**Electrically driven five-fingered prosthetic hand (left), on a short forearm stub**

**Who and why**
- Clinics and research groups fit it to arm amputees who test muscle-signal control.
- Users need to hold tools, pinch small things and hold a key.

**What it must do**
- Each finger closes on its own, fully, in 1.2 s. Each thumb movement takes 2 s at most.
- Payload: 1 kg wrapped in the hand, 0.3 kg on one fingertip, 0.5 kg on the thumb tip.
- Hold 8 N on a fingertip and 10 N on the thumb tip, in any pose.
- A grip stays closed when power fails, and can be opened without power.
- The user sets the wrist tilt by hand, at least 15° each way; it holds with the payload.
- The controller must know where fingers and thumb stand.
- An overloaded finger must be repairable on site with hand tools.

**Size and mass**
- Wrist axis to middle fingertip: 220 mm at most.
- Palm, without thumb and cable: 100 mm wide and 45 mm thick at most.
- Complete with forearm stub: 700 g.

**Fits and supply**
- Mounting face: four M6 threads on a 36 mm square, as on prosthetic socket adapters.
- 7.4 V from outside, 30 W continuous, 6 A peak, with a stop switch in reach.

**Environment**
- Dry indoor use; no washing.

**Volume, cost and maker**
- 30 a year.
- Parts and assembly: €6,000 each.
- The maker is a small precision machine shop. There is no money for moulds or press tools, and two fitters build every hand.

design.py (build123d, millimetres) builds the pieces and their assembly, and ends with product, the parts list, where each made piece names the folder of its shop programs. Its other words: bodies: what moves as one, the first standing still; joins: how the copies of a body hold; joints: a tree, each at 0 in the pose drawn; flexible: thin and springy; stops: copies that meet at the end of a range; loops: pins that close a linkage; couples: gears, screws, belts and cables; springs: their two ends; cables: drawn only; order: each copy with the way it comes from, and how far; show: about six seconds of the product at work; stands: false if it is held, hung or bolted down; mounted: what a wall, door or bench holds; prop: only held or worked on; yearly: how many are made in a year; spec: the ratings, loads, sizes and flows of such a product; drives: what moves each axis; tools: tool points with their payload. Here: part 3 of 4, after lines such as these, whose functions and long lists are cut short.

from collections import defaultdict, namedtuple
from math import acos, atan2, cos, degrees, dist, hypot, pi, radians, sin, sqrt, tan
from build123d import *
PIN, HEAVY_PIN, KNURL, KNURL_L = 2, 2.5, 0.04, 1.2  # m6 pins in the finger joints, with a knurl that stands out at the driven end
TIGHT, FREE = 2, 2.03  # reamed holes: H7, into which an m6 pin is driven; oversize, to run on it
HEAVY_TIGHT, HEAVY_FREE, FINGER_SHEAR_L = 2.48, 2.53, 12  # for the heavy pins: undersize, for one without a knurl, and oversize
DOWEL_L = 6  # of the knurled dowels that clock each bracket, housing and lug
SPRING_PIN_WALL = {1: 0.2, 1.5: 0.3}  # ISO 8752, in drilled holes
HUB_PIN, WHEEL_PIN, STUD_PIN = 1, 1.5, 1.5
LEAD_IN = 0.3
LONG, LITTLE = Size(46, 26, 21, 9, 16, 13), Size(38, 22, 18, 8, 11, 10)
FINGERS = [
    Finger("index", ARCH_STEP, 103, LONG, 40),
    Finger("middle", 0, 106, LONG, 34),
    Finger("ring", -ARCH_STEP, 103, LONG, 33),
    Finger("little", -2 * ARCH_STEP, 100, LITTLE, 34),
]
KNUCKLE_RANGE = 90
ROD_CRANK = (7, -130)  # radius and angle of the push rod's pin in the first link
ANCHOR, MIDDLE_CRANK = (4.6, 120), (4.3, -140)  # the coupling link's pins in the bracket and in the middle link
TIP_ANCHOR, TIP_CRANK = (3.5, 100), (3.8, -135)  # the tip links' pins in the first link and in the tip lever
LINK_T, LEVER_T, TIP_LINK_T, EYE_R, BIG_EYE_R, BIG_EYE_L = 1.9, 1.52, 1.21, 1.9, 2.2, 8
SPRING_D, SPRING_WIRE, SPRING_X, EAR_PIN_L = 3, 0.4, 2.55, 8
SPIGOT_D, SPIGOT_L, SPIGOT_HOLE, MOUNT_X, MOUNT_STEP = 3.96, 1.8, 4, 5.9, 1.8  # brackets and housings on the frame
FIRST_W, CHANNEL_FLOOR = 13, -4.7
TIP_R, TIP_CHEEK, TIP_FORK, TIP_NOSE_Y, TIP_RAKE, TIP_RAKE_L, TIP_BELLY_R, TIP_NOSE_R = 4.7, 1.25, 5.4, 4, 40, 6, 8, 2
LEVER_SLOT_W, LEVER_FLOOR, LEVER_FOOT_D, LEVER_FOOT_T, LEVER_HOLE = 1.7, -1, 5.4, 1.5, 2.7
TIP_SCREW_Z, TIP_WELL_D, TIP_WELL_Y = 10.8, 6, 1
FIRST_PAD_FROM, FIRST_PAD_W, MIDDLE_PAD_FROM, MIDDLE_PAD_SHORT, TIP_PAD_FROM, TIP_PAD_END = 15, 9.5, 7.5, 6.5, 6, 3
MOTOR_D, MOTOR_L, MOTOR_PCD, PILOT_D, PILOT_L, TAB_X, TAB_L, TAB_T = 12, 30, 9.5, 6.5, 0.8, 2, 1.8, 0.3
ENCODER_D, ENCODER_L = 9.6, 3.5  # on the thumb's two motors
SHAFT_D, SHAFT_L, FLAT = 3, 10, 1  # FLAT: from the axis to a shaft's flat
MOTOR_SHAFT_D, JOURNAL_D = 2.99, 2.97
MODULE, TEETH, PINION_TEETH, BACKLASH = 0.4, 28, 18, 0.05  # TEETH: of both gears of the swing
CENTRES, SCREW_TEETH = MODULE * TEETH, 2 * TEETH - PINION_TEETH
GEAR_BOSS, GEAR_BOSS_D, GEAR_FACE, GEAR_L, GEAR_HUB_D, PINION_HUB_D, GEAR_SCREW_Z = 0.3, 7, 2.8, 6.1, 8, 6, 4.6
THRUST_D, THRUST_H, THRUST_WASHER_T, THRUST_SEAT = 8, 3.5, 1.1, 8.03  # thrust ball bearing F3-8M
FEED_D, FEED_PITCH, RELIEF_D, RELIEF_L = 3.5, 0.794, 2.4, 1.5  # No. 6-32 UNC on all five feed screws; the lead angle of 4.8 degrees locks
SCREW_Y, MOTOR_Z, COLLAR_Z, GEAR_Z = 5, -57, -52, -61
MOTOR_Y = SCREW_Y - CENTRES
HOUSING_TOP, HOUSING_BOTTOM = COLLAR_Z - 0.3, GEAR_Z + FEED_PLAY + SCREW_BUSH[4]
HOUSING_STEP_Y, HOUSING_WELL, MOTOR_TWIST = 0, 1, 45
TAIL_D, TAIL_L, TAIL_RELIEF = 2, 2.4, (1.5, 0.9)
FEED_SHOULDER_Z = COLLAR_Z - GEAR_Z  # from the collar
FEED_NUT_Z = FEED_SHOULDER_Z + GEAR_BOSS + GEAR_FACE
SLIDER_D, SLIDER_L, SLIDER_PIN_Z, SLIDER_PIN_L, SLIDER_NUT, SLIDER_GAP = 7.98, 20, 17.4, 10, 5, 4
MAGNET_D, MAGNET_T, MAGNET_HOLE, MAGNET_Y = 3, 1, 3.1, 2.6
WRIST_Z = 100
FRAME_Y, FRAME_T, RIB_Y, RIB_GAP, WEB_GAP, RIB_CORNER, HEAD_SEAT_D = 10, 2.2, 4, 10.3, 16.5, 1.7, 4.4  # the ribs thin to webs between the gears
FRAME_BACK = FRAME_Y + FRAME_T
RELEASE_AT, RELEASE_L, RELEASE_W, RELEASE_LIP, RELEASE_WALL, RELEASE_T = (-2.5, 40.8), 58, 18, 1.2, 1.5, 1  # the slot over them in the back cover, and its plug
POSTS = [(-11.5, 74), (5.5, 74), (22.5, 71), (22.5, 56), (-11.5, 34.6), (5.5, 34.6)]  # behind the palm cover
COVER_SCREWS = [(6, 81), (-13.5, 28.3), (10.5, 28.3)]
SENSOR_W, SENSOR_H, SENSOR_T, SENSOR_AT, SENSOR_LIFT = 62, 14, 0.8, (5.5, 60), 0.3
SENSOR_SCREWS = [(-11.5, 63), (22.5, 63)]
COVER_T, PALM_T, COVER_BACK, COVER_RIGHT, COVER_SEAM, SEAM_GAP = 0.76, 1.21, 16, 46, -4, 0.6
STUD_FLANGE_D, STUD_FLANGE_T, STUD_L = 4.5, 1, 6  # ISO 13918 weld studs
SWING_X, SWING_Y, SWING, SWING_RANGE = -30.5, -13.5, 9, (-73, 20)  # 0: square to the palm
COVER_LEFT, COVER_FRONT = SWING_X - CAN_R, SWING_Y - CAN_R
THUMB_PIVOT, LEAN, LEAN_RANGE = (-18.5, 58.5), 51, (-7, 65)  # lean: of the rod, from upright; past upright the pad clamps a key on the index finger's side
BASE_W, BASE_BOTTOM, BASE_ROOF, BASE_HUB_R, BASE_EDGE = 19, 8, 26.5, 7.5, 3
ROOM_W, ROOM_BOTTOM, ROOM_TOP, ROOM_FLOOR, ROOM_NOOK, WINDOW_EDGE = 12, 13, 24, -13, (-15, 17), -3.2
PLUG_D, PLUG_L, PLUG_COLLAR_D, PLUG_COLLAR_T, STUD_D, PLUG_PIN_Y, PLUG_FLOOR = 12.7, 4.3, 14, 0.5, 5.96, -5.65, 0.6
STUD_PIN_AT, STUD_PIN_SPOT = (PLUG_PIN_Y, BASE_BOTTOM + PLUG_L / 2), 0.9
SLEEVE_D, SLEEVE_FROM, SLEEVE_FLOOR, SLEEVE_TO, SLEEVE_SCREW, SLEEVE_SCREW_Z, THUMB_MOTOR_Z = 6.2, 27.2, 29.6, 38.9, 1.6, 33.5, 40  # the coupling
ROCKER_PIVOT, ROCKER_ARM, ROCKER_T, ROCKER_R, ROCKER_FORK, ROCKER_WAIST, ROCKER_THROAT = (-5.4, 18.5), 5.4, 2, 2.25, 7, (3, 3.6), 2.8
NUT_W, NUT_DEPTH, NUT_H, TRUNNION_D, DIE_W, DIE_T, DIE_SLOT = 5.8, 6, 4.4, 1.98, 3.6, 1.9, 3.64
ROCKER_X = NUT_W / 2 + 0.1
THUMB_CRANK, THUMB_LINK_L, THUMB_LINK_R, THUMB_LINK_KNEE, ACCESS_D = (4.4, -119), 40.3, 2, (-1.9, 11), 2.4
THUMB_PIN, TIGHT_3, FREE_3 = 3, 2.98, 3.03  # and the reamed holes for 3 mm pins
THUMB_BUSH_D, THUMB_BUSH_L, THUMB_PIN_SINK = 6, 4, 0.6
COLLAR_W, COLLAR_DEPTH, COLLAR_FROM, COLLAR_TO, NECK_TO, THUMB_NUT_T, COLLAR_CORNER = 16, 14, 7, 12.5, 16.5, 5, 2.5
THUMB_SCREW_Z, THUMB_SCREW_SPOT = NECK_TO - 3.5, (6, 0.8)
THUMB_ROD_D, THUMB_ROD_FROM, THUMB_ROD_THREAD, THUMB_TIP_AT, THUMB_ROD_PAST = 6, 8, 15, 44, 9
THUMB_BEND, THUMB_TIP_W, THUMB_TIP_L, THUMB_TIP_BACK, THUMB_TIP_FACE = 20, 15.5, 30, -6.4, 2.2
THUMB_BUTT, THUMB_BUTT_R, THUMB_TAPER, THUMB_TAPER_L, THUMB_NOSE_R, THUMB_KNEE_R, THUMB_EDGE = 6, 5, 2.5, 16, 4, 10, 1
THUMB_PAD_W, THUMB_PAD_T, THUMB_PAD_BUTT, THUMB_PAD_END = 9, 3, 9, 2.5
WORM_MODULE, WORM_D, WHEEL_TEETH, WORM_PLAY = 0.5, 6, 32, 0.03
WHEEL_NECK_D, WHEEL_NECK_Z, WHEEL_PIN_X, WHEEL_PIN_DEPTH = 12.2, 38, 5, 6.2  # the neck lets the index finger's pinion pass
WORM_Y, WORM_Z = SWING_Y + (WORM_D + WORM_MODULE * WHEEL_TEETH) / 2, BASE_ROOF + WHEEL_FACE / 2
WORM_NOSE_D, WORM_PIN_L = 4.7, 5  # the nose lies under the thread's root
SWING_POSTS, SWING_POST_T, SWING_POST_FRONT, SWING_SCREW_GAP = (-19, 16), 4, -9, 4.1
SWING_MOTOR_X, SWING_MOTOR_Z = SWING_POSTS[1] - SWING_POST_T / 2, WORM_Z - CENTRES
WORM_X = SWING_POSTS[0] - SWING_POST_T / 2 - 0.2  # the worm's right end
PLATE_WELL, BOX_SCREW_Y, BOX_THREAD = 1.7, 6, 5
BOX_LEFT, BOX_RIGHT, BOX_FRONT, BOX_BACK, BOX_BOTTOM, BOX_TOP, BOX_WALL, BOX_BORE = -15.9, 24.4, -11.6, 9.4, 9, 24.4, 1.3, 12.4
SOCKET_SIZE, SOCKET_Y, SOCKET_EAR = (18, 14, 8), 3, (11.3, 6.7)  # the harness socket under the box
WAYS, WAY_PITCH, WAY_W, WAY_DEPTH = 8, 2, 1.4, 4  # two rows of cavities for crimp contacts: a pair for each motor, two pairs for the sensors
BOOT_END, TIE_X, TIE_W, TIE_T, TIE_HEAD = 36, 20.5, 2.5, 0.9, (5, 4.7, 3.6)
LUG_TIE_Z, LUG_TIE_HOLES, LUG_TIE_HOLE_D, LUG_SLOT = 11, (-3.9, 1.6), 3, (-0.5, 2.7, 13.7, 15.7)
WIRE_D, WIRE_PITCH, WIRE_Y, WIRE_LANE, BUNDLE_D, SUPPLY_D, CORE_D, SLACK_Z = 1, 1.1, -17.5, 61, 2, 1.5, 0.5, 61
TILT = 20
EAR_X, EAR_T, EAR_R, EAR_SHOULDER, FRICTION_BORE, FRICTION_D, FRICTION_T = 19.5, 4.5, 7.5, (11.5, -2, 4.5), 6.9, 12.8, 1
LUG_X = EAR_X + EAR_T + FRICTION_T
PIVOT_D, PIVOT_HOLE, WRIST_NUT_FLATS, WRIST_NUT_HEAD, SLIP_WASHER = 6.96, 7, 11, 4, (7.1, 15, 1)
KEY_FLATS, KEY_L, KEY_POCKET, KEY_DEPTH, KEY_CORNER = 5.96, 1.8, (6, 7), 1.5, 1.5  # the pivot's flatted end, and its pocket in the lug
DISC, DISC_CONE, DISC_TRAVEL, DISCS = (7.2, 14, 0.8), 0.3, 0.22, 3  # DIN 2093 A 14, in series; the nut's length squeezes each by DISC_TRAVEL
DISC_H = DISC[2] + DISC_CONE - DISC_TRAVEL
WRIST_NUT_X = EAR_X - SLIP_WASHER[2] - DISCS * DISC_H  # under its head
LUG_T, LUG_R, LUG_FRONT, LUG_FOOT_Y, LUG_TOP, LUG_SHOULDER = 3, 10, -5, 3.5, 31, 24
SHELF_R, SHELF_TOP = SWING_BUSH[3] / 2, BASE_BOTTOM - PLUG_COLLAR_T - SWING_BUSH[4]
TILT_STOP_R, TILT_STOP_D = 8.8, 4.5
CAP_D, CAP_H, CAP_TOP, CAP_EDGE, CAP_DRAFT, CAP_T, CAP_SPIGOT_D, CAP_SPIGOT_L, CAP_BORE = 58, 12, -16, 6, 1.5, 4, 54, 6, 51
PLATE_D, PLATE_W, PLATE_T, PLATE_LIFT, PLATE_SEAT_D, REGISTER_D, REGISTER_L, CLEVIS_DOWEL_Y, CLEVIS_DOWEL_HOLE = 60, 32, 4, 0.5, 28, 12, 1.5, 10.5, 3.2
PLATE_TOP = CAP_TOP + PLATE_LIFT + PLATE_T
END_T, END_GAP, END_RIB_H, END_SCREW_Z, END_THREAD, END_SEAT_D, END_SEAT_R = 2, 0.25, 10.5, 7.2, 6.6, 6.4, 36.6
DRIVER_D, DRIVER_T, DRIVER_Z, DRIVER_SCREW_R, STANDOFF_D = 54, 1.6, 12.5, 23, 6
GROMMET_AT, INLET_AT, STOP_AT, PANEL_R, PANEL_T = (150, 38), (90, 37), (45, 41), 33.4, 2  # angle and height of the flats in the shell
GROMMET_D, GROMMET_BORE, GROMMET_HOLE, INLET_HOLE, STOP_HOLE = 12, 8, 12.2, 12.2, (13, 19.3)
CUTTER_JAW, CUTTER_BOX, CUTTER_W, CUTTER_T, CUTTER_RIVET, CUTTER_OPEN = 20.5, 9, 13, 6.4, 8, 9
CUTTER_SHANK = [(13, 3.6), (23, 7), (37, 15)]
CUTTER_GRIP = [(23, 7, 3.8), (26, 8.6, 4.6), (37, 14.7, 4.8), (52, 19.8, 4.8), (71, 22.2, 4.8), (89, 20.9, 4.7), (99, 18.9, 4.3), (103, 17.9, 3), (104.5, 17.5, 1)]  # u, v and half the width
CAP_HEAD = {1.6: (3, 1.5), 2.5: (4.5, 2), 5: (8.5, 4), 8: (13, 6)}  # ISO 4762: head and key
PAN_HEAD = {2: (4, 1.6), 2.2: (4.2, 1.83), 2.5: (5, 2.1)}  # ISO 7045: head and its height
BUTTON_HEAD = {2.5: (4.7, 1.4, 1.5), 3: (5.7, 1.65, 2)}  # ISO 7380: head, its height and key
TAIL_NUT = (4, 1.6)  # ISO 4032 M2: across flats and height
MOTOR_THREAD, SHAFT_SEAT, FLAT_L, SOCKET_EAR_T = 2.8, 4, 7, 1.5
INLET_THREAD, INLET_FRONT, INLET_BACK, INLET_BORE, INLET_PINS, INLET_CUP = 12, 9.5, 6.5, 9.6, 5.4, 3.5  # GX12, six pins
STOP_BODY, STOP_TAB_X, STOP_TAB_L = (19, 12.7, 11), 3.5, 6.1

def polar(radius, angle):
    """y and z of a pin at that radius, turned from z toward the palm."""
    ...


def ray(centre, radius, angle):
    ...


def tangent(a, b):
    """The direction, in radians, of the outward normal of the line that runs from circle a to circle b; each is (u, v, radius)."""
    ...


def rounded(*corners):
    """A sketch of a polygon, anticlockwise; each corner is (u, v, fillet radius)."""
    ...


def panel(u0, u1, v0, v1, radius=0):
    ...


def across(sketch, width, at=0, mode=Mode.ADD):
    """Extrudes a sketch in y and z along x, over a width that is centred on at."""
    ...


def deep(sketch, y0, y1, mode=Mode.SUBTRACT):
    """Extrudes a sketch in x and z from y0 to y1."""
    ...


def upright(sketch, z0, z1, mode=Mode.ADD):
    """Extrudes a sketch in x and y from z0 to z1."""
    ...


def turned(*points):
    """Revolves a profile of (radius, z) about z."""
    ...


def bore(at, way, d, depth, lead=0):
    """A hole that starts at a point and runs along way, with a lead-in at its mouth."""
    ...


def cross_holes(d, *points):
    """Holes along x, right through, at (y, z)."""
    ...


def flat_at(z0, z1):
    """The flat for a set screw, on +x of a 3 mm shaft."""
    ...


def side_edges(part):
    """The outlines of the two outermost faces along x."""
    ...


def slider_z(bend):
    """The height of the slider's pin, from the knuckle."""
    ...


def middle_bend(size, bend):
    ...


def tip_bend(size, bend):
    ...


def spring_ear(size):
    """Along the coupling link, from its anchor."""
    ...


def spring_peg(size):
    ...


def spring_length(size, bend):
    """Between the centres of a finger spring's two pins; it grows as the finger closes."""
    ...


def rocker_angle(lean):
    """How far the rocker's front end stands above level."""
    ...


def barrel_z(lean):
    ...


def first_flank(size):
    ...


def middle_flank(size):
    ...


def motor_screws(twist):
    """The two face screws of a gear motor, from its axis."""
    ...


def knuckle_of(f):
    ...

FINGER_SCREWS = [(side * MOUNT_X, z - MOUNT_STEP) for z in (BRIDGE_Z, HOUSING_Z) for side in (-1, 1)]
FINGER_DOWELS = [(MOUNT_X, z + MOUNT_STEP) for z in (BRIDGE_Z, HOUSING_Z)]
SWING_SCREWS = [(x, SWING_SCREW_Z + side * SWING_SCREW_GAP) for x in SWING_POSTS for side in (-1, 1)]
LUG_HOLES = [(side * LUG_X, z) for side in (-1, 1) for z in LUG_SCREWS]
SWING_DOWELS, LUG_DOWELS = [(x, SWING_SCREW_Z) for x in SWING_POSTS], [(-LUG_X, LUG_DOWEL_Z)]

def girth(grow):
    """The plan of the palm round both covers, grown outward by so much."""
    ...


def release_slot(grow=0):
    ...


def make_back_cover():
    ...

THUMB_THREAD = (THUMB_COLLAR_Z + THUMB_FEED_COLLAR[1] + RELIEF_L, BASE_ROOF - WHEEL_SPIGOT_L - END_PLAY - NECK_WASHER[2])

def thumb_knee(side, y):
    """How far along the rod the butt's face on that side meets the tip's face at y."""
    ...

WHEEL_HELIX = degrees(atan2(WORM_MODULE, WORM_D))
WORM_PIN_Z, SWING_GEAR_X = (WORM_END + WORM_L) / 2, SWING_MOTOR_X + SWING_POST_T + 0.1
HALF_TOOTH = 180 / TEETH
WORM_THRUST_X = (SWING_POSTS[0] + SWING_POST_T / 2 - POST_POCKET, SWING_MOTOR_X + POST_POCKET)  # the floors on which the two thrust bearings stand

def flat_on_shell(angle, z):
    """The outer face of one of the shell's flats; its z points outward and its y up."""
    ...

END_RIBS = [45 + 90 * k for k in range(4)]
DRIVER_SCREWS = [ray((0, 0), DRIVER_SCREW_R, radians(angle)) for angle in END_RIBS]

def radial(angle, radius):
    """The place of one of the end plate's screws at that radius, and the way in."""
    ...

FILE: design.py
# ---------------------------------------------------------------- bought parts


def shank(d, length):
    """A screw's profile from its axis at the tip up to the head."""
    return (0, -length), (0.38 * d, -length), (d / 2, 0.12 * d - length)


def hexagon(flats):
    with BuildSketch() as sketch:
        RegularPolygon(flats / 2, 6, major_radius=False)
    return sketch.sketch


def key_socket(top, key, depth):
    upright(hexagon(key), top - depth, top, Mode.SUBTRACT)


def cross_recess(top, d):
    for turn in (0, 90):
        extrude(Rot(0, 0, turn) * Plane.XZ.location * rounded((-0.15 * d, top - 0.5 * d, 0), (0.15 * d, top - 0.5 * d, 0), (0.55 * d, top, 0), (-0.55 * d, top, 0)), 0.12 * d, both=True, mode=Mode.SUBTRACT)


def make_cap_screw(d, length):
    head, key = CAP_HEAD[d]
    with BuildPart() as screw:
        turned(*shank(d, length), (d / 2, 0), (head / 2, 0), (head / 2, 0.9 * d), (head / 2 - 0.08 * d, d), (0, d))
        key_socket(d, key, 0.55 * d)
    return screw.part


def make_pan_screw(d, length, point=0):
    head, high = PAN_HEAD[d]
    with BuildPart() as screw:
        turned(*(((0, -length), (0.2, -length), (d / 2, point - length)) if point else shank(d, length)), (d / 2, 0), (head / 2, 0), (head / 2, 0.45 * high), (0.42 * head, 0.8 * high), (0.3 * head, high), (0, high))
        cross_recess(high, d)
    return screw.part


def make_button_screw(d, length):
    head, high, key = BUTTON_HEAD[d]
    with BuildPart() as screw:
        turned(*shank(d, length), (d / 2, 0), (head / 2, 0), (head / 2, 0.15 * high), (0.45 * head, 0.45 * high), (0.34 * head, 0.8 * high), (0.2 * head, high), (0, high))
        key_socket(high, key, 0.6 * high)
    return screw.part


def make_countersunk_screw(d=3, length=14):
    with BuildPart() as screw:
        turned(*shank(d, length), (d / 2, -0.62 * d), (1.12 * d, 0), (0, 0))
        key_socket(0, 2, 1.3)
    return screw.part


def make_set_screw(d, length):
    with BuildPart() as screw:
        turned(*shank(d, length), (d / 2, 0), (0, 0))
        key_socket(0, {1.6: 0.7, 2: 0.9, 3: 1.5}[d], 0.39 * length)
    return screw.part


def make_pin(d, length):
    with BuildPart() as pin:
        Cylinder(d / 2, length, align=(Align.CENTER, Align.CENTER, Align.MIN))
        chamfer(pin.edges().filter_by(GeomType.CIRCLE), 0.1 * d if length > d else 0.2)
    return pin.part


def make_knurled_pin(length, d=PIN):
    """The straight knurl is drawn as a band"""
    r, knurl, edge = d / 2, (d + KNURL) / 2, 0.2
    with BuildPart() as pin:
        turned((0, 0), (r - edge, 0), (r, edge), (r, length - KNURL_L - edge), (knurl, length - KNURL_L), (knurl, length - edge), (r - edge, length), (0, length))
    return pin.part


def make_grooved_pin():
    """The grooves in its middle are drawn as a band"""
    r, ridge, edge, start, end = PIN / 2, (PIN + KNURL) / 2, 0.2, (EAR_PIN_L - LINK_T) / 2, (EAR_PIN_L + LINK_T) / 2
    with BuildPart() as pin:
        turned((0, 0), (r - edge, 0), (r, edge), (r, start), (ridge, start + edge), (ridge, end - edge), (r, end), (r, EAR_PIN_L - edge), (r - edge, EAR_PIN_L), (0, EAR_PIN_L))
    return pin.part


def make_ring(inside, outside, height, edge=0):
    """A washer or a plain bush."""
    with BuildPart() as ring:
        Cylinder(outside / 2, height, align=(Align.CENTER, Align.CENTER, Align.MIN))
        Hole(inside / 2)
        if edge:
            chamfer(ring.edges().filter_by(GeomType.CIRCLE), edge)
    return ring.part


def make_tail_nut():
    flats, high = TAIL_NUT
    with BuildPart() as nut:
        turned((0, 0), (flats / 2, 0), (0.6 * flats, 0.06 * flats), (0.6 * flats, high - 0.06 * flats), (flats / 2, high), (0, high))
        upright(hexagon(flats), 0, high, Mode.INTERSECT)
        Hole(TAIL_D / 2)
    return nut.part


def make_flanged_bush(inside, outside, length, flange, thickness):
    """The flange's underside is z = 0."""
    foot = thickness - length
    with BuildPart() as bush:
        turned((0, foot), (outside / 2 - LEAD_IN, foot), (outside / 2, foot + 0.5), (outside / 2, 0), (flange / 2, 0), (flange / 2, thickness), (0, thickness))
        Hole(inside / 2)
    return bush.part


def make_disc_spring():
    """As it is squeezed; its outer edge stands on z = 0."""
    inside, outside, t = DISC
    with BuildPart() as disc:
        turned((inside / 2, DISC_H - t), (outside / 2, 0), (outside / 2, t), (inside / 2, DISC_H))
    return disc.part


def make_finger_spring(f):
    """As it is stretched, from the centre of one eye to that of the other; the coil is drawn as a tube"""
    length, eye, coil = spring_length(f.size, f.bend), PIN / 2 + SPRING_WIRE, SPRING_D / 2
    with BuildPart() as spring:
        turned((coil - SPRING_WIRE, eye + 0.2), (coil, eye + 0.2), (coil, length - eye - 0.2), (coil - SPRING_WIRE, length - eye - 0.2))
        for z, toward in ((0, 1), (length, -1)):
            with Locations(Plane((0, 0, z), z_dir=(1, 0, 0))):
                Cylinder(eye, SPRING_WIRE)
            across(panel(coil - 0.9 * SPRING_WIRE, coil - 0.1 * SPRING_WIRE, *sorted((z, z + toward * SPRING_D))), 0.8 * SPRING_WIRE)
        cross_holes(FREE, (0, 0), (0, length))
    return spring.part


def make_release_plug():
    """As it lies in the back cover's slot."""
    with BuildPart() as plug:
        upright(girth(RELEASE_T) - girth(-COVER_T - RELEASE_T), 0, 120)
        deep(release_slot(RELEASE_LIP), 0, 40, Mode.INTERSECT)
        add(make_back_cover(), mode=Mode.SUBTRACT)
        with BuildPart(mode=Mode.SUBTRACT):
            upright(girth(0), 0, 120)
            deep(release_slot(-RELEASE_WALL), 0, 40, Mode.INTERSECT)
    return plug.part


def make_spring_pin(d, length):
    """As it sits in its hole."""
    wall = SPRING_PIN_WALL[d]
    with BuildPart() as pin:
        Cylinder(d / 2, length, align=(Align.CENTER, Align.CENTER, Align.MIN))
        chamfer(pin.edges().filter_by(GeomType.CIRCLE), wall / 2)
        Hole(d / 2 - wall)
        upright(panel(-0.06 * d, 0.06 * d, -d, 0), 0, length, Mode.SUBTRACT)
    return pin.part


def make_weld_stud():
    with BuildPart() as stud:
        turned((0, 0), (STUD_FLANGE_D / 2, 0), (STUD_FLANGE_D / 2, STUD_FLANGE_T - 0.25), (STUD_FLANGE_D / 2 - 0.25, STUD_FLANGE_T), (1.35, STUD_FLANGE_T), (1.35, 2), (1.5, 2), (1.5, STUD_L - 0.3), (1.2, STUD_L), (0, STUD_L))
    return stud.part


def make_thrust_shaft_washer():
    """With the balls in their cage, simplified; z = 0 is the back of the housing washer."""
    bore_r, cage, rim, under = SHAFT_D / 2, THRUST_D / 2 - 0.4, THRUST_D / 2 - 0.1, THRUST_H - THRUST_WASHER_T
    with BuildPart() as washer:
        turned((bore_r + 0.3, THRUST_WASHER_T), (cage, THRUST_WASHER_T), (cage, under), (rim, under), (rim, THRUST_H), (bore_r, THRUST_H), (bore_r, under), (bore_r + 0.3, under))
    return washer.part

def make_motor_case(encoder=False):
    r = MOTOR_D / 2
    with BuildPart() as case:
        turned((0, -MOTOR_L), (r - 0.4, -MOTOR_L), (r, 0.4 - MOTOR_L), (r, -12.3), (r - 0.2, -12.1), (r, -11.9), (r, 0), (PILOT_D / 2 - 0.02, 0), (PILOT_D / 2 - 0.02, PILOT_L), (0, PILOT_L))
        bore((0, 0, PILOT_L), (0, 0, -1), SHAFT_D + 0.06, PILOT_L + SHAFT_SEAT + 0.05)
        for x, y in motor_screws(0):
            bore((x, y, 0), (0, 0, -1), 1.6, MOTOR_THREAD)
        if encoder:  # its cap also grips the leads
            with Locations((0, 0, -MOTOR_L)):
                Cylinder(ENCODER_D / 2, ENCODER_L, align=(Align.CENTER, Align.CENTER, Align.MAX))
        else:
            with Locations((-TAB_X, 0, -MOTOR_L), (TAB_X, 0, -MOTOR_L)):
                Box(1.2, TAB_T, TAB_L, align=(Align.CENTER, Align.CENTER, Align.MAX))
    return case.part


def make_motor_shaft():
    with BuildPart() as shaft:
        turned((0, -SHAFT_SEAT), (MOTOR_SHAFT_D / 2, -SHAFT_SEAT), (MOTOR_SHAFT_D / 2, SHAFT_L - LEAD_IN), (MOTOR_SHAFT_D / 2 - LEAD_IN, SHAFT_L), (0, SHAFT_L))
        flat_at(SHAFT_L - FLAT_L, SHAFT_L)
    return shaft.part


def way_at(k, row):
    """x and z of one of the socket's cavities, from the middle of its top; row is -1 or 1."""
    return (k - (WAYS - 1) / 2) * WAY_PITCH, (row * WAY_PITCH - SOCKET_SIZE[2]) / 2


def make_harness_socket():
    """Its top lies on z = 0. The leads' crimp contacts latch in its cavities from -y, and the harness plug comes from +y."""
    w, d, h = SOCKET_SIZE
    with BuildPart() as socket:
        deep(panel(-w / 2, w / 2, -h, 0, 1), -d / 2, d / 2, Mode.ADD)
        ear_x, ear_y = SOCKET_EAR[0], SOCKET_EAR[1] - SOCKET_Y
        upright(panel(-ear_x - 2.3, ear_x + 2.3, ear_y - 2.5, ear_y + 2.5, 2), -SOCKET_EAR_T, 0)
        deep(plug_nose(), 0, d)
        with Locations(*((x, -d / 2, z) for k in range(WAYS) for row in (-1, 1) for x, z in [way_at(k, row)])):
            Box(WAY_W, WAY_DEPTH, WAY_W, align=(Align.CENTER, Align.MIN, Align.CENTER), mode=Mode.SUBTRACT)
        for side in (-1, 1):
            bore((side * ear_x, ear_y, 0), (0, 0, -1), 2.4, SOCKET_EAR_T)
    return socket.part


def plug_nose(tight=0):
    """Keyed by one cut corner."""
    u, v0, v1 = SOCKET_SIZE[0] / 2 - 1.2 + tight, 1.2 - SOCKET_SIZE[2] - tight, tight - 1.2
    return rounded((-u, v0, 0.4), (u - 1.5, v0, 0), (u, v0 + 1.5, 0), (u, v1, 0.4), (-u, v1, 0.4))


def make_harness_plug():
    """With its heat-shrunk boot, in the socket's own frame."""
    w, d, h = SOCKET_SIZE
    end = BOOT_END - SOCKET_Y
    with BuildPart() as plug:
        across(rounded((d / 2 + 0.6, -h, 1), (end - 9, -h - 1, 4), (end, -h + 0.5, 2), (end, -h + 5, 2), (end - 12, 7, 5), (d / 2 + 2, 7, 2), (d / 2 + 0.6, 0, 1)), w)
        fillet(side_edges(plug), 0.9)
        deep(plug_nose(0.015), 0, d / 2 + 1.5, Mode.ADD)
    return plug.part


def make_grommet():
    with BuildPart() as grommet:
        with Locations((0, 0, 1), (0, 0, -PANEL_T - 1)):
            Cylinder(GROMMET_D / 2 + 2, 2)
        fillet(grommet.edges().filter_by(GeomType.CIRCLE), 0.8)
        with Locations((0, 0, -PANEL_T / 2)):
            Cylinder(GROMMET_D / 2, PANEL_T)
        Hole(GROMMET_BORE / 2)
    return grommet.part


INLET_CONTACTS = [ray((0, 0), INLET_PINS / 2, radians(126 + 72 * k)) for k in range(5)] + [(0, 0)]


def make_inlet():
    """Its flange lies behind the panel, on z = 0."""
    r = INLET_THREAD / 2
    with BuildPart() as inlet:
        turned((0, -INLET_BACK), (r, -INLET_BACK), (r, -2), (7.5, -2), (7.5, 0), (r, 0), (r, INLET_FRONT - 0.4), (r - 0.4, INLET_FRONT), (INLET_BORE / 2, INLET_FRONT), (INLET_BORE / 2, 1), (0, 1))
        upright(panel(-1.1, 1.1, 0, INLET_BORE / 2 + 0.6), 1, INLET_FRONT, Mode.SUBTRACT)  # the slot for the plug's key
        with Locations(*((x, y, -INLET_BACK - INLET_CUP) for x, y in INLET_CONTACTS)):
            Cylinder(0.45, INLET_BACK + INLET_CUP + INLET_FRONT - 2, align=(Align.CENTER, Align.CENTER, Align.MIN))
    return inlet.part


def make_inlet_nut():
    with BuildPart() as nut:
        upright(hexagon(14), 0, 2)
        Hole(INLET_THREAD / 2)
    return nut.part


def make_stop_switch():
    w, d, h = STOP_BODY
    with BuildPart() as switch:
        upright(panel(-10.5, 10.5, -7.5, 7.5, 0.8), 0, 2)
        upright(panel(-w / 2, w / 2, -d / 2, d / 2), -h, 0)
        deep(rounded((-8.3, 2, 0), (8.3, 2, 0), (8.3, 5.09, 0), (-8.3, 3.08, 0)), -5, 5, Mode.ADD)
        with Locations((-STOP_TAB_X, 0, -h), (STOP_TAB_X, 0, -h)):
            Box(0.8, 4.8, STOP_TAB_L, align=(Align.CENTER, Align.CENTER, Align.MAX))
    return switch.part


def make_cable_tie(length, width):
    """Drawn tight round a rectangle in x and z, with its head on +z."""
    x, z = length / 2, width / 2
    with BuildPart() as tie:
        deep(panel(-x - TIE_T, x + TIE_T, -z - TIE_T, z + TIE_T, TIE_T) - panel(-x, x, -z, z), -TIE_W / 2, TIE_W / 2, Mode.ADD)
        upright(panel(x + TIE_T - TIE_HEAD[0], x + TIE_T, -TIE_HEAD[1] / 2, TIE_HEAD[1] / 2, 1), z, z + TIE_HEAD[2])
        upright(panel(x + 2 * TIE_T - TIE_HEAD[0], x - 0.2, -TIE_W / 2 - 0.3, TIE_W / 2 + 0.3), z + TIE_T, z + TIE_HEAD[2], Mode.SUBTRACT)
    return tie.part


def make_box_tie():
    return make_cable_tie(BOX_WALL + WIRE_D + 0.3, BOX_TOP - BOX_BOTTOM)


def make_cutter_half():
    """One arm, in u and v; its half of the joint lies above z = 0."""
    w, t, (a, b, c) = CUTTER_W / 2, CUTTER_T / 2, CUTTER_SHANK
    with BuildPart() as arm:
        upright(rounded((-CUTTER_BOX - 2, -w, 0), (CUTTER_BOX - 3, -w, 2), (CUTTER_BOX - 0.5, 0, 0), (a[0], 0.6, 0), (a[0], w, 0), (1.5 - CUTTER_BOX, w, 1), (-CUTTER_BOX, 0, 0), (-CUTTER_BOX - 2, -0.05, 0)), 0.02, t)
        upright(rounded((CUTTER_BOX + 0.5, 0.6, 0), (a[0] + 4, 0.8, 12), (b[0] + 1.5, b[1] - 2.6, 0), (c[0] + 1, c[1] - 2.2, 0), (c[0] - 1, c[1] + 1.6, 0), (b[0] - 1.3, b[1] + 2.4, 0), (a[0] + 2, w, 10), (CUTTER_BOX - 1, w, 0)), 0.6 - t, t - 0.6)
        with BuildSketch(Plane.YZ.offset(-CUTTER_BOX - 1)):
            Polygon((-w, -t), (-2.5, -t), (-0.05, t - 1), (-0.05, t), (-w, t), align=None)
        with BuildSketch(Plane.YZ.offset(-CUTTER_JAW)):
            Polygon((-0.9, -0.6), (-0.5, -0.6), (-0.05, 0.4), (-0.05, 0.8), (-0.9, 0.8), align=None)
        loft()
        Hole(CUTTER_RIVET / 2)
    return arm.part


def make_cutter_grip():
    steel = make_cutter_half()
    with BuildPart() as grip:
        for k, (u, v, half) in enumerate(CUTTER_GRIP):
            before, after = CUTTER_GRIP[max(k - 1, 0)], CUTTER_GRIP[min(k + 1, len(CUTTER_GRIP) - 1)]
            with BuildSketch(Plane((u, v, 0), x_dir=(0, 0, 1), z_dir=(after[0] - before[0], after[1] - before[1], 0))):
                Ellipse(0.9 * half, half)
        loft()
        add(steel, mode=Mode.SUBTRACT)
    return grip.part


# ---------------------------------------------------------------- places, joints and order of assembly

PLACES, BODIES = defaultdict(list), defaultdict(list, forearm=[])
JOINS, JOINTS, LOOPS, COUPLES, DRIVES, SPRINGS = [], [], [], [], [], []
HAND = Pos(0, 0, WRIST_Z)
X, Y, Z, SIDES = Vector(1, 0, 0), Vector(0, 1, 0), Vector(0, 0, 1), (-1, 1)
OVER, ALONG_X = Rot(180, 0, 0), Rot(0, 90, 0)


def put(piece, body, *places):
    """Notes copies of a piece on a body, and gives their names."""
    names = [f"{piece}-{len(PLACES[piece]) + k + 1}" for k in range(len(places))]
    PLACES[piece] += places
    BODIES[body] += names
    return names


def place_of(name):
    piece, _, number = name.rpartition("-")
    return PLACES[piece][int(number) - 1]


def point(frame, *at):
    return [round(v, 3) for v in (frame * Pos(*at)).position]


def way(frame, toward):
    return [round(v, 5) for v in (frame * Pos(Vector(toward).normalized())).position - frame.position]


def facing(at, toward):
    return Location(Plane(at, z_dir=toward))


def spin(angle):
    return Rot(0, 0, angle)


def spanning(a, b):
    """The frame of a link from the pin at frame a to the pin at frame b."""
    _, y, z = (a.inverse() * b).position
    return a * Rot(degrees(atan2(-y, z)), 0, 0)


def step(names, toward=Z, travel=15, frame=None, **words):
    """An assembly step; the way that the copies come from is given in the first one's own frame, unless another is named."""
    return {"put": names, "from": way(place_of(names[0]) if frame is None else frame, toward), "travel": travel, **words}


def legs(*moves):
    """A way in of several straight moves, from the place outward; each is a frame, a way in that frame and a length."""
    return [[round(length * v, 2) for v in way(frame, toward)] for frame, toward, length in moves]


def each(names, toward=Z, travel=15):
    return [step([name], toward, travel) for name in names]


def first(names):
    return {"put": names}


def group(name, steps, frame, toward, travel):
    """What is built aside, and then put in as one."""
    return [{"group": name, "steps": steps}, step([f"@{name}"], toward, travel, frame)]


def join(names, host, how):
    JOINS.extend([name, host[0], how] for name in names)


def joint(name, on, moves, frame, axis=X, kind="hinge", span=None, **words):
    JOINTS.append({"name": name, "type": kind, "on": on, "moves": moves, "at": point(frame), "axis": way(frame, axis), **({"range": [round(v, 2) for v in span]} if span else {}), **words})


def loop(a, b, frame, **words):
    LOOPS.append({"between": [a, b], "at": point(frame), "axis": way(frame, X), **words})


def pin(d, length, body, frame, host, kind="Knurled pin"):
    """A pin along x, centred on the frame and pressed into its host."""
    names = put(f"{kind} {d} x {length}", body, frame * ALONG_X * Pos(0, 0, -length / 2))
    join(names, host, "press")
    return step(names, Z, length + 10)


def spring_pin(d, length, body, frame, host):
    """Along x, centred on the frame; it grips its host and what it passes through."""
    names = put(f"Spring pin {d} x {length}", body, frame * ALONG_X * Pos(0, 0, -length / 2))
    join(names, host, "press")
    return step(names, Z, length + 3)


def pair(piece, body, frame, start):
    """Two rings on a pin along x, each from so far out of the middle."""
    return put(piece, body, *(frame * Rot(0, side * 90, 0) * Pos(0, 0, start) for side in SIDES))


def pad(piece, body, frame, host, toward=-Y):
    names = put(piece, body, frame)
    join(names, host, "glue")
    return step(names, toward, 8)


def on_flank(flank, start):
    """The frame of a pad on the straight side between a link's two ends, so far from the joint's hub."""
    normal = tangent(*flank)
    return Pos(0, *ray(flank[1], flank[1][2], normal)) * Rot(degrees(normal) % 360 - 180, 0, 0) * Pos(0, 0, start)


def pressed(names, host, toward=Z, travel=8):
    join(names, host, "press")
    return each(names, toward, travel)


def thrust_bearing(frame, fixed, turning, travel=8):
    """The frame lies on the floor of its pocket."""
    return step(put("Thrust bearing housing washer", fixed, frame) + put("Thrust bearing shaft washer", turning, frame), Z, travel)


def gear(piece, frame, body):
    """A gear on a motor shaft's flat, and its steps."""
    wheel = put(piece, body, frame)
    return wheel, [step(wheel, Z, 12), step(put("Gear set screw, thread lock", body, frame * Pos(FLAT + 3, 0, GEAR_SCREW_Z) * ALONG_X), Z, 3.1)]


def gear_motor(piece, name, body, frame, twist, phase):
    """The case on a body, and the shaft on a hinge of its own."""
    joint(name, body, name, frame, Z)
    return put(piece, body, frame * spin(twist)) + put(f"{piece} shaft", name, frame * spin(phase))


def face_screws(piece, body, motor, wall):
    return put(piece, body, *(place_of(motor[0]) * Pos(x, y, wall) for x, y in motor_screws(0)))


def from_behind(piece, holes, y=FRAME_BACK):
    return step(put(piece, "palm", *(HAND * facing((x, y, z), Y) for x, z in holes)))


def finger_dowel(knuckle, k, host):
    x, z = FINGER_DOWELS[k]
    return pressed(put(f"Knurled pin {PIN} x {DOWEL_L}", "palm", knuckle * facing((x, FRAME_Y + SPIGOT_L, z), -Y)), host, -Z)


def finger_drive(f, knuckle):
    """Motor, spur pair and feed screw; gives the steps, the motor and the screw."""
    screw_body, rotor = f"{f.name} feed screw", f"{f.name} motor"
    at_screw, at_motor = knuckle * Pos(0, SCREW_Y, COLLAR_Z) * OVER * spin(90), knuckle * Pos(0, MOTOR_Y, MOTOR_Z) * OVER
    housing, bush = put("Drive housing", "palm", knuckle), put("Screw bush", "palm", knuckle * Pos(0, SCREW_Y, HOUSING_BOTTOM) * OVER)
    screw, driven = put("Feed screw", screw_body, at_screw), put("Screw gear", screw_body, at_screw * Pos(0, 0, FEED_SHOULDER_Z))
    joint(screw_body, "palm", screw_body, at_screw * OVER, Z)
    motor = gear_motor("Finger motor", rotor, "palm", at_motor, MOTOR_TWIST, 90 + 180 / PINION_TEETH)
    pinion, pinion_steps = gear("Pinion", place_of(motor[1]) * Pos(0, 0, MOTOR_Z - GEAR_Z), rotor)
    COUPLES.append({"follows": rotor, "drive": screw_body, "ratio": SCREW_TEETH / PINION_TEETH, "between": pinion + driven})
    steps = [first(housing), *finger_dowel(knuckle, 1, housing), *pressed(bush, housing), thrust_bearing(knuckle * Pos(0, SCREW_Y, COLLAR_Z - THRUST_H), "palm", screw_body, 40), step(screw, -Z, 50),
             step(motor, -Z, 15), step(face_screws("Motor screw, thread lock", "palm", motor, MOTOR_Z - HOUSING_BOTTOM - HOUSING_WELL)),
             step(driven, Z, 12), step(put("Screw nut, thread lock", screw_body, at_screw * Pos(0, 0, FEED_NUT_Z)), Z, 8), *pinion_steps]
    return steps, motor, screw


def finger(f):
    """One finger with its bracket and drive, as a unit that is screwed to the frame."""
    size, little = f.size, f.size is LITTLE
    named = lambda piece: f"Little {piece.lower()}" if little else piece
    first_body, middle_body, tip_body, coupling_body, links_body, rod_body, slider_body = (f"{f.name} {part}" for part in ("first link", "middle link", "tip", "coupling link", "tip links", "push rod", "slider"))
    middle_angle, tip_angle = middle_bend(size, f.bend), tip_bend(size, f.bend)
    knuckle = HAND * knuckle_of(f)
    at_first = knuckle * Rot(f.bend, 0, 0)
    at_middle = at_first * Pos(0, 0, size.first) * Rot(middle_angle, 0, 0)
    at_tip = at_middle * Pos(0, 0, size.middle) * Rot(tip_angle, 0, 0)
    anchor, middle_crank = knuckle * Pos(0, *polar(*ANCHOR)), at_middle * Pos(0, *polar(*MIDDLE_CRANK))
    tip_anchor, tip_crank = at_first * Pos(0, 0, size.first) * Pos(0, *polar(*TIP_ANCHOR)), at_tip * Pos(0, *polar(*TIP_CRANK))
    rod_crank, rod_foot = at_first * Pos(0, *polar(*ROD_CRANK)), knuckle * Pos(0, SCREW_Y, slider_z(f.bend))
    ear, peg = spanning(anchor, middle_crank) * Pos(0, 0, spring_ear(size)), at_first * Pos(0, *spring_peg(size))

    bracket = put("Knuckle bracket", "palm", knuckle)
    first_link = put(named("Finger first link"), first_body, at_first)
    middle_link = put(named("Finger middle link"), middle_body, at_middle)
    tip = put(named("Fingertip"), tip_body, at_tip)
    lever = put("Tip lever", tip_body, at_tip)
    tip_links = put(named("Tip link"), links_body, *(spanning(tip_anchor, tip_crank) * Pos(side * (LEVER_T + TIP_LINK_T + 0.08) / 2, 0, 0) for side in SIDES))
    coupling = put(named("Coupling link"), coupling_body, spanning(anchor, middle_crank))
    rod = put("Push rod", rod_body, spanning(rod_foot, rod_crank))
    slider = put("Nut slider", slider_body, rod_foot * Pos(0, 0, -SLIDER_PIN_Z))
    magnet = put("Slider magnet", slider_body, place_of(slider[0]) * facing((0, MAGNET_Y, SLIDER_NUT / 2), Y))
    join(magnet, slider, "glue")
    springs = put(f"{f.name.capitalize()} finger spring", first_body, *(spanning(peg, ear) * Pos(side * SPRING_X, 0, 0) for side in SIDES))
    SPRINGS.extend({"copy": name, "from": [first_body, point(peg, side * SPRING_X, 0, 0)], "to": [coupling_body, point(ear, side * SPRING_X, 0, 0)]} for name, side in zip(springs, SIDES))
    joint_bushes = pair("Joint bush", middle_body, at_middle, size.middle_w / 2) + pair("Joint bush", middle_body, at_tip, size.middle_w / 2)

    joint(f"{f.name} knuckle", "palm", first_body, knuckle, span=(-f.bend, KNUCKLE_RANGE - f.bend))
    joint(f"{f.name} middle joint", first_body, middle_body, at_middle, span=(-0.5 - middle_angle, middle_bend(size, KNUCKLE_RANGE) + 0.5 - middle_angle))
    joint(f"{f.name} end joint", middle_body, tip_body, at_tip, span=(-0.5 - tip_angle, tip_bend(size, KNUCKLE_RANGE) + 0.5 - tip_angle))
    joint(coupling_body, "palm", coupling_body, anchor)
    joint(links_body, first_body, links_body, tip_anchor)
    joint(rod_body, first_body, rod_body, rod_crank)
    joint(slider_body, "palm", slider_body, rod_foot, Z, "slide", [slider_z(bend) - slider_z(f.bend) for bend in (0, KNUCKLE_RANGE)])
    drive_steps, motor, screw = finger_drive(f, knuckle)
    loop(coupling_body, middle_body, middle_crank)
    loop(links_body, tip_body, tip_crank)
    loop(rod_body, slider_body, rod_foot)
    COUPLES.append({"follows": f"{f.name} feed screw", "drive": slider_body, "ratio": -360 / FEED_PITCH, "between": screw + slider})
    DRIVES.append({"joint": f"{f.name} knuckle", "by": motor, "rated": 0.45, "peak": 0.7, "speed": 85})  # greased: 110 N of thrust on an arm of 4.6 to 7 mm, 170 at the current limit; 9.2 mm of stroke in a second

    aslant = -Y - Z
    shear = pin(PIN, FINGER_SHEAR_L, first_body, rod_crank, first_link, "Shear pin")
    join(shear["put"], first_link, "glue")  # medium-strength retaining compound in the far hole and under the head, none in the rod's eye, so that the necks are sheared and not bent
    steps = [
        first(lever), pin(PIN, 4, tip_body, tip_crank, lever, "Pin"), step(tip_links[:1], -X, 5), step(tip_links[1:], X, 5),
        step(tip, -Y), step(put("Tip screw, thread lock", tip_body, at_tip * facing((0, TIP_WELL_Y + LEVER_FOOT_T, TIP_SCREW_Z), Y))),
        *group(f"{f.name} bushed middle link", [first(middle_link), *pressed(joint_bushes, middle_link)], at_middle, aslant, 25), pin(PIN, 11 if little else 12, tip_body, at_tip, tip),
        *group(f"{f.name} sprung link", [first(coupling), pin(PIN, EAR_PIN_L, coupling_body, ear, coupling, "Grooved pin"), step(springs[:1], -X, 5), step(springs[1:], X, 5)], place_of(coupling[0]), -Z, 15),
        pin(PIN, 8, middle_body, middle_crank, middle_link),
        *group(f"{f.name} bushed first link", [first(first_link), *pressed(pair("Knuckle bush", first_body, at_first, FIRST_W / 2), first_link)], at_first, aslant, 30),
        pin(PIN, 12, first_body, at_middle, first_link), pin(PIN, 12, first_body, tip_anchor, first_link), pin(PIN, 12, first_body, peg, first_link),
        step(rod, -Z), shear,
        *group(f"{f.name} bracket", [first(bracket), *finger_dowel(knuckle, 0, bracket)], knuckle, -Z, 45), pin(PIN, 16, "palm", knuckle, bracket), pin(HEAVY_PIN, 16, "palm", anchor, bracket),
        step(slider, -Z), step(magnet), pin(HEAVY_PIN, SLIDER_PIN_L, slider_body, rod_foot, slider, "Hardened pin"),
        *group(f"{f.name} drive", drive_steps, knuckle, -Z, 40),
        pad(named("First link pad"), first_body, at_first * on_flank(first_flank(size), FIRST_PAD_FROM), first_link),
        pad(named("Middle link pad"), middle_body, at_middle * on_flank(middle_flank(size), MIDDLE_PAD_FROM), middle_link),
        pad(named("Fingertip pad"), tip_body, at_tip * Pos(0, -TIP_R, TIP_PAD_FROM), tip),
    ]
    return [{"group": f"{f.name} finger", "steps": steps}, {"put": [f"@{f.name} finger"], "path": legs((knuckle, -Y, FRAME_Y - RIB_Y - 0.2), (knuckle, X - 2 * Y, 50))},
            step(put("Frame screw, thread lock", "palm", *(knuckle * facing((x, FRAME_BACK, z), Y) for x, z in FINGER_SCREWS)))]


AT_WORM_SHAFT = HAND * Pos(0, WORM_Y, WORM_Z) * ALONG_X * spin(HALF_TOOTH)
AT_SWING_MOTOR = HAND * Pos(SWING_MOTOR_X, WORM_Y, SWING_MOTOR_Z) * ALONG_X
AT_SOCKET = HAND * Pos(0, SOCKET_Y, BOX_BOTTOM)
AT_THUMB = HAND * Pos(SWING_X, SWING_Y, 0) * spin(SWING)
AT_THUMB_MOTOR = AT_THUMB * Pos(0, 0, THUMB_MOTOR_Z) * OVER
AT_COLLAR = AT_THUMB * Pos(0, *THUMB_PIVOT) * Rot(LEAN, 0, 0)
AT_THUMB_TIP = AT_COLLAR * Pos(0, 0, THUMB_TIP_AT) * Rot(-THUMB_BEND, 0, 0)
PAST_INDEX = {"thumb swing": SWING_RANGE[0] - SWING, "index knuckle": -FINGERS[0].bend}  # the thumb reaches its closed stop only where no finger stands in its way


def dowels(holes):
    names = put(f"Knurled pin {PIN} x {DOWEL_L}", "palm", *(HAND * facing((x, FRAME_BACK - DOWEL_L, z), Y) for x, z in holes))
    join(names, ["Palm frame-1"], "press")
    return step(names)


def swing_drive():
    """The sixth motor in its box, and the worm shaft above it."""
    plate, bracket, box = put("Swing motor plate", "palm", HAND), put("Swing bracket", "palm", HAND), put("Motor box", "palm", HAND)
    shaft, at_gear = put("Worm shaft", "worm shaft", AT_WORM_SHAFT), AT_WORM_SHAFT * Pos(0, 0, SWING_GEAR_X)
    joint("worm shaft", "palm", "worm shaft", AT_WORM_SHAFT, Z)
    motor, driven = gear_motor("Thumb motor", "swing motor", "palm", AT_SWING_MOTOR, -MOTOR_TWIST, 0), put("Pinned gear", "worm shaft", at_gear)
    pinion, pinion_steps = gear("Spur gear", AT_SWING_MOTOR * Pos(0, 0, SWING_GEAR_X - SWING_MOTOR_X), "swing motor")
    COUPLES.append({"follows": "swing motor", "drive": "worm shaft", "ratio": -1, "between": pinion + driven})
    DRIVES.append({"joint": "thumb swing", "by": motor, "rated": 0.4, "peak": 0.6, "speed": 60})  # greased: 0.04 N m at the worm, 0.06 at the current limit
    at_worm = AT_WORM_SHAFT * Pos(0, 0, WORM_X) * OVER
    worm = put("Worm", "worm shaft", at_worm)
    bearings = lambda floor, post: [*pressed(put("Worm shaft bush", "palm", floor * OVER), post), thrust_bearing(floor, "palm", "worm shaft")]
    steps = [
        first(plate), *bearings(AT_WORM_SHAFT * Pos(0, 0, WORM_THRUST_X[1]) * OVER, plate), step(shaft, -Z, 20), step(driven, Z, 12), spring_pin(HUB_PIN, 6, "worm shaft", at_gear * Pos(0, 0, GEAR_SCREW_Z), driven),
        step(motor, -Z), step(face_screws("Motor screw, thread lock", "palm", motor, SWING_POST_T - PLATE_WELL)), *pinion_steps,
        step(box, -X, 45), step(put("Box screw, nylon patch", "palm", HAND * Pos(SWING_POSTS[1], BOX_SCREW_Y, BOX_BOTTOM) * OVER)),
        step(put("Worm shaft shim", "worm shaft", AT_WORM_SHAFT * Pos(0, 0, WORM_THRUST_X[0] + THRUST_H)), -Z, 25),
        *group("swing bracket", [first(bracket), *bearings(AT_WORM_SHAFT * Pos(0, 0, WORM_THRUST_X[0]), bracket)], HAND, -X, 25),
        step(worm, Z, 20), spring_pin(HUB_PIN, WORM_PIN_L, "worm shaft", at_worm * Pos(0, 0, WORM_PIN_Z), worm),
    ]
    return [*group("swing drive", steps, HAND, -Y, 40), dowels(SWING_DOWELS), from_behind("Frame screw, thread lock", SWING_SCREWS)]


def thumb():
    """The thumb with its own drive; it goes up through the swing bracket, and turns into mesh with the worm."""
    at_rocker = AT_THUMB * Pos(0, *ROCKER_PIVOT) * Rot(-rocker_angle(LEAN), 0, 0)
    at_nut, rocker_end, crank = AT_THUMB * Pos(0, 0, barrel_z(LEAN)), at_rocker * Pos(0, -ROCKER_ARM, 0), AT_COLLAR * Pos(0, *polar(*THUMB_CRANK))
    base, wheel = put("Thumb base", "thumb base", AT_THUMB), put("Worm wheel", "thumb base", AT_THUMB)
    stud = put("Pivot stud", "thumb base", AT_THUMB * Pos(0, 0, BASE_BOTTOM))
    bushes = pair("Thumb bush", "thumb base", AT_COLLAR, BASE_W / 2 + 0.25 - THUMB_BUSH_L)
    rockers = put("Thumb rocker", "thumb rocker", *(at_rocker * Rot(0, turn, 0) * Pos(ROCKER_X, 0, 0) for turn in (180, 0)))
    at_dies = at_nut * Rot(-rocker_angle(LEAN), 0, 0)
    nut, dies = put("Barrel nut", "thumb nut", at_nut), put("Die block", "thumb die blocks", *(at_dies * Pos(side * (ROCKER_X + DIE_T / 2), 0, 0) for side in SIDES))
    motor = gear_motor("Thumb motor", "thumb motor", "thumb base", AT_THUMB_MOTOR, 90, 0)
    screw = put("Thumb feed screw", "thumb motor", AT_THUMB)
    link = put("Thumb link", "thumb link", spanning(rocker_end, crank))
    collar, rod, tip = put("Thumb collar", "thumb", AT_COLLAR), put("Thumb rod", "thumb", AT_COLLAR), put("Thumb tip", "thumb", AT_THUMB_TIP)

    joint("thumb swing", "palm", "thumb base", AT_THUMB * Pos(0, 0, BASE_ROOF), Z, span=[angle - SWING for angle in SWING_RANGE])
    joint("thumb flexion", "thumb base", "thumb", AT_COLLAR, span=[lean - LEAN for lean in LEAN_RANGE], after=PAST_INDEX)
    joint("thumb link", "thumb", "thumb link", crank)
    joint("thumb rocker", "thumb base", "thumb rocker", at_rocker, span=sorted(rocker_angle(LEAN) - rocker_angle(lean) for lean in LEAN_RANGE))
    joint("thumb nut", "thumb base", "thumb nut", at_nut, Z, "slide", sorted(barrel_z(lean) - barrel_z(LEAN) for lean in LEAN_RANGE))
    reach = lambda angle: ROCKER_ARM / cos(radians(angle)) - ROCKER_ARM / cos(radians(rocker_angle(LEAN)))
    joint("thumb die blocks", "thumb rocker", "thumb die blocks", at_dies, Y, "slide", (reach(0) - 0.01, max(reach(rocker_angle(lean)) for lean in LEAN_RANGE) + 0.01))
    loop("thumb link", "thumb rocker", rocker_end)
    loop("thumb die blocks", "thumb nut", at_nut)
    COUPLES.append({"follows": "thumb motor", "drive": "thumb nut", "ratio": 360 / FEED_PITCH, "between": screw + nut})
    COUPLES.append({"follows": "worm shaft", "drive": "thumb swing", "ratio": WHEEL_TEETH, "between": ["Worm-1", *wheel]})
    DRIVES.append({"joint": "thumb flexion", "by": motor, "rated": 0.55, "peak": 0.85, "speed": 60})  # greased: 135 N of thrust on an arm of 4.4 to 6.1 mm, 205 at the current limit; 5.6 mm in a second

    pad_from = THUMB_TIP_AT + thumb_knee(THUMB_BUTT_R, THUMB_TIP_FACE) - THUMB_KNEE_R * tan(radians(THUMB_BEND / 2)) - THUMB_PAD_BUTT
    drive = [first(motor), step(put("Thumb coupling", "thumb motor", AT_THUMB), -Z), step(put("Coupling set screw, thread lock", "thumb motor", AT_THUMB * Pos(FLAT + 2, 0, SLEEVE_SCREW_Z) * ALONG_X))]
    key = put(f"Spring pin {WHEEL_PIN} x 8", "thumb base", AT_THUMB * Pos(WHEEL_PIN_X, 0, ROOM_TOP + 0.2))
    join(key, base, "press")
    shank_steps = [
        first(rod), step(put("Thumb lock nut", "thumb", AT_COLLAR * Pos(0, 0, NECK_TO)), -Z, 20), step(collar, -Z),
        step(put("Thumb set screw, thread lock", "thumb", AT_COLLAR * facing((0, -COLLAR_DEPTH / 2, THUMB_SCREW_Z), -Y))),
        step(tip, Z, 20, AT_COLLAR), pin(THUMB_PIN, 14, "thumb", AT_THUMB_TIP, tip, "Pin"), step(link, -Z), pin(PIN, 11, "thumb", crank, collar),
        pad("Thumb pad", "thumb", AT_COLLAR * Pos(0, THUMB_BUTT_R, pad_from) * spin(180), tip, Z - Y),
        pad("Collar pad", "thumb", AT_COLLAR * Pos(0, COLLAR_DEPTH / 2, COLLAR_FROM + 1) * spin(180), collar),
    ]
    steps = [
        first(base), *pressed(bushes, base), step(rockers, Y, 25, AT_THUMB), {"group": "thumb nut", "steps": [first(nut), step(dies[:1], -X, 5), step(dies[1:], X, 5)]},
        {"put": ["@thumb nut"], "path": legs((at_rocker, Y, ROCKER_FORK - ROCKER_THROAT), (AT_THUMB, Y, 15))}, step(key, Z, 45),
        step(screw, -Z, 30), step(put("Neck washer", "thumb motor", AT_THUMB * Pos(0, 0, THUMB_THREAD[1])), Z, 45), step(wheel, Z, 50),
        *group("thumb drive", drive, AT_THUMB, Z, 60), step(face_screws("Thumb motor screw, thread lock", "thumb base", motor, THUMB_MOTOR_Z - ROOM_TOP), Z, 36),
        pin(PIN, 16, "thumb base", at_rocker, base),
        *group("thumb shank", shank_steps, AT_THUMB, Z - 0.25 * Y, 60), pin(THUMB_PIN, 20, "thumb", AT_COLLAR, collar, "Pin"), pin(PIN, 10, "thumb rocker", rocker_end, rockers[1:]),
        *group("pivot stud", [first(stud), thrust_bearing(place_of(stud[0]) * Pos(0, 0, PLUG_FLOOR), "thumb base", "thumb motor")], AT_THUMB, -Z, 15),
        spring_pin(STUD_PIN, 16, "thumb base", AT_THUMB * Pos(0, *STUD_PIN_AT), base),
    ]
    join(BODIES["thumb rocker"][-1:], rockers[:1], "press")  # the link's pin is driven into both rockers
    lead = pi * WORM_MODULE * WHEEL_TEETH / tan(radians(WHEEL_HELIX))
    return [{"group": "thumb", "steps": steps}, {"put": ["@thumb"], "path": [[0, 0, -6], [0, 0, -104]], "lead": round(lead), "at": point(AT_THUMB)}]

def palm():
    steps = [first(put("Palm frame", "palm", HAND)), *(s for f in FINGERS for s in finger(f)), *swing_drive()]

    cover, inside = put("Palm cover", "palm", HAND), COVER_FRONT + PALM_T
    studs = put("Weld stud", "palm", *(HAND * facing((x, inside, z), Y) for x, z in POSTS))
    posts = put("Cover post", "palm", *(HAND * facing((x, inside + STUD_FLANGE_T, z), Y) for x, z in POSTS))
    join(studs, cover, "weld")
    steps += [*group("palm cover", [first(cover), step(studs), step(posts), pad("Palm pad", "palm", HAND, cover)], HAND, -Y, 40), from_behind("Post screw, thread lock", POSTS), *thumb()]

    left, bush = put("Left lug", "palm", HAND), put("Swing bush", "palm", HAND * Pos(SWING_X, SWING_Y, SHELF_TOP))
    steps += [*group("left lug", [first(left), *pressed(bush, left)], HAND, -Z, 35), dowels(LUG_DOWELS), from_behind("Lug screw, thread lock", LUG_HOLES[:2])]

    socket_screws = put("Tapping screw", "palm", *(HAND * Pos(side * SOCKET_EAR[0], SOCKET_EAR[1], BOX_BOTTOM - SOCKET_EAR_T) * OVER for side in SIDES))
    return steps + [
        from_behind("Board washer", SENSOR_SCREWS), step(put("Sensor board", "palm", AT_SENSOR)), from_behind("Frame screw, thread lock", SENSOR_SCREWS, FRAME_BACK + SENSOR_LIFT + SENSOR_T),
        step(put("Harness socket", "palm", AT_SOCKET), -Z), step(socket_screws),  # the leads' contacts are pushed home while it is in the hand
    ]


def back_cover():
    cover, release = put("Back cover", "palm", HAND), put("Release plug", "palm", HAND)
    join(release, cover, "snap")
    return [from_behind("Cover spacer", COVER_SCREWS), step(cover, Y, 30), from_behind("Frame screw, thread lock", COVER_SCREWS, COVER_BACK), step(release, Y)]


AT_SENSOR = HAND * Location(Plane((SENSOR_AT[0], FRAME_BACK + SENSOR_LIFT, SENSOR_AT[1]), x_dir=-X, z_dir=Y))
AT_DRIVER = Pos(0, 0, DRIVER_Z)
AT_GROMMET, AT_INLET, AT_STOP = flat_on_shell(*GROMMET_AT).location, flat_on_shell(*INLET_AT).location * Pos(0, 0, -PANEL_T), flat_on_shell(*STOP_AT).location * spin(90)


def wrist_pivot(side):
    """The nut comes through the ear from inside, with its disc springs in series and a slip washer; the friction washer is tight on its end, and keeps it there."""
    outward = HAND * Rot(0, side * 90, 0)
    nut = put("Wrist nut", "palm", outward * Pos(0, 0, WRIST_NUT_X))
    discs = put("Wrist spring", "palm", *(outward * Pos(0, 0, WRIST_NUT_X + k * DISC_H) * (Pos() if k % 2 else Pos(0, 0, DISC_H) * OVER) for k in range(DISCS)))
    stack = [first(nut), *(step([disc], Z, 14, outward) for disc in discs), step(put("Slip washer", "palm", outward * Pos(0, 0, EAR_X - SLIP_WASHER[2])), Z, 14)]
    return [*group(f"wrist nut {nut[0][-1]}", stack, outward, -Z, LUG_X + KEY_DEPTH - EAR_X + 1), *pressed(put("Friction washer", "palm", outward * Pos(0, 0, EAR_X + EAR_T)), nut, Z, 5)]


def forearm():
    shell, cap, clevis = put("Forearm shell", "forearm", Pos()), put("Forearm cap", "forearm", HAND * Pos(0, 0, CAP_TOP)), put("Wrist clevis", "forearm", HAND)
    dowel = put("Pin 3 x 8", "forearm", HAND * Pos(0, CLEVIS_DOWEL_Y, CAP_TOP - CAP_T))
    grommet, stop = put("Grommet", "forearm", AT_GROMMET), put("Stop switch", "forearm", AT_STOP)
    relief = put("Bundle tie", "forearm", AT_GROMMET * Pos(0, 0, -PANEL_T - 5) * Rot(90, 0, 0))  # drawn tight round the four cables, it can't pass the grommet
    join(dowel, cap, "press")
    join(cap, shell, "glue")
    join(grommet + stop, shell, "snap")
    wrist = [first(cap), step(dowel), *group("clevis", [first(clevis), *(s for side in SIDES for s in wrist_pivot(side))], HAND, Z, 15), step(put("Clevis bolt, thread lock", "forearm", HAND * Pos(0, 0, PLATE_TOP)), Z, 35)]
    plate = [first(put("End plate", "forearm", Pos())), step(put("Driver board", "forearm", AT_DRIVER)), step(put("Board screw, thread lock", "forearm", *(Pos(x, y, DRIVER_Z + DRIVER_T) for x, y in DRIVER_SCREWS)))]
    screws = put("End plate screw, nylon patch", "forearm", *(facing(*radial(angle, END_SEAT_R)) * OVER for angle in END_RIBS))
    return [
        first(shell), step(put("Inlet", "forearm", AT_INLET), -Z, 14), step(put("Inlet nut", "forearm", AT_INLET * Pos(0, 0, PANEL_T))),
        step(stop, Z, 25), step(grommet), {"put": relief, "in_place": "tied"}, *group("wrist", wrist, HAND, Z, 20), *group("end plate", plate, HAND, -Z, 20), *each(screws),
    ]


def wrist():
    """The hand comes down beside the left pivot and is pushed onto it; the right lug follows, and two bolts draw the pivots home. Each stack of springs then presses with 780 N, and the wrist holds 2.8 N m."""
    aside = -KEY_DEPTH - 0.5
    steps = [{"group": "hand", "steps": palm()}, {"put": ["@hand"], "path": [[aside, 0, 0], [0, 0, 40]]}, step(put("Right lug", "palm", HAND), X), from_behind("Lug screw, thread lock", LUG_HOLES[2:])]
    plug = put("Harness plug", "palm", AT_SOCKET)
    join(plug, ["Harness socket-1"], "press")
    joint("wrist tilt", "forearm", "palm", HAND, span=(-TILT, TILT), holds_by=["Friction washer-1", "Wrist clevis-1"])
    JOINTS.insert(0, JOINTS.pop())
    return steps + [*each(pair("Wrist bolt, thread lock", "palm", HAND, LUG_X + LUG_T), Z, 20), *each(pair("Tilt stop screw, thread lock", "forearm", HAND * Pos(0, 0, -TILT_STOP_R), EAR_X + EAR_T)), *back_cover(), step(plug, Y, 20)]


def ties():
    """One binds the finger leads to the box's front wall, the other the sensor cable to the right lug."""
    box = put("Box tie", "palm", HAND * Pos(TIE_X, BOX_FRONT + (BOX_WALL - WIRE_D - 0.3) / 2, (BOX_TOP + BOX_BOTTOM) / 2) * spin(90) * Rot(0, 180, 0))
    lug = put("Lug tie", "palm", HAND * Pos(LUG_X + (LUG_T + WIRE_D + 0.2) / 2, sum(LUG_TIE_HOLES) / 2, LUG_TIE_Z) * Location(Plane((0, 0, 0), x_dir=-Y, z_dir=X)))
    join(box, ["Motor box-1"], "tie")
    join(lug, ["Right lug-1"], "tie")
    return [{"put": box + lug, "in_place": "tied"}]


OPEN = {f"{f.name} knuckle": -f.bend for f in FINGERS}
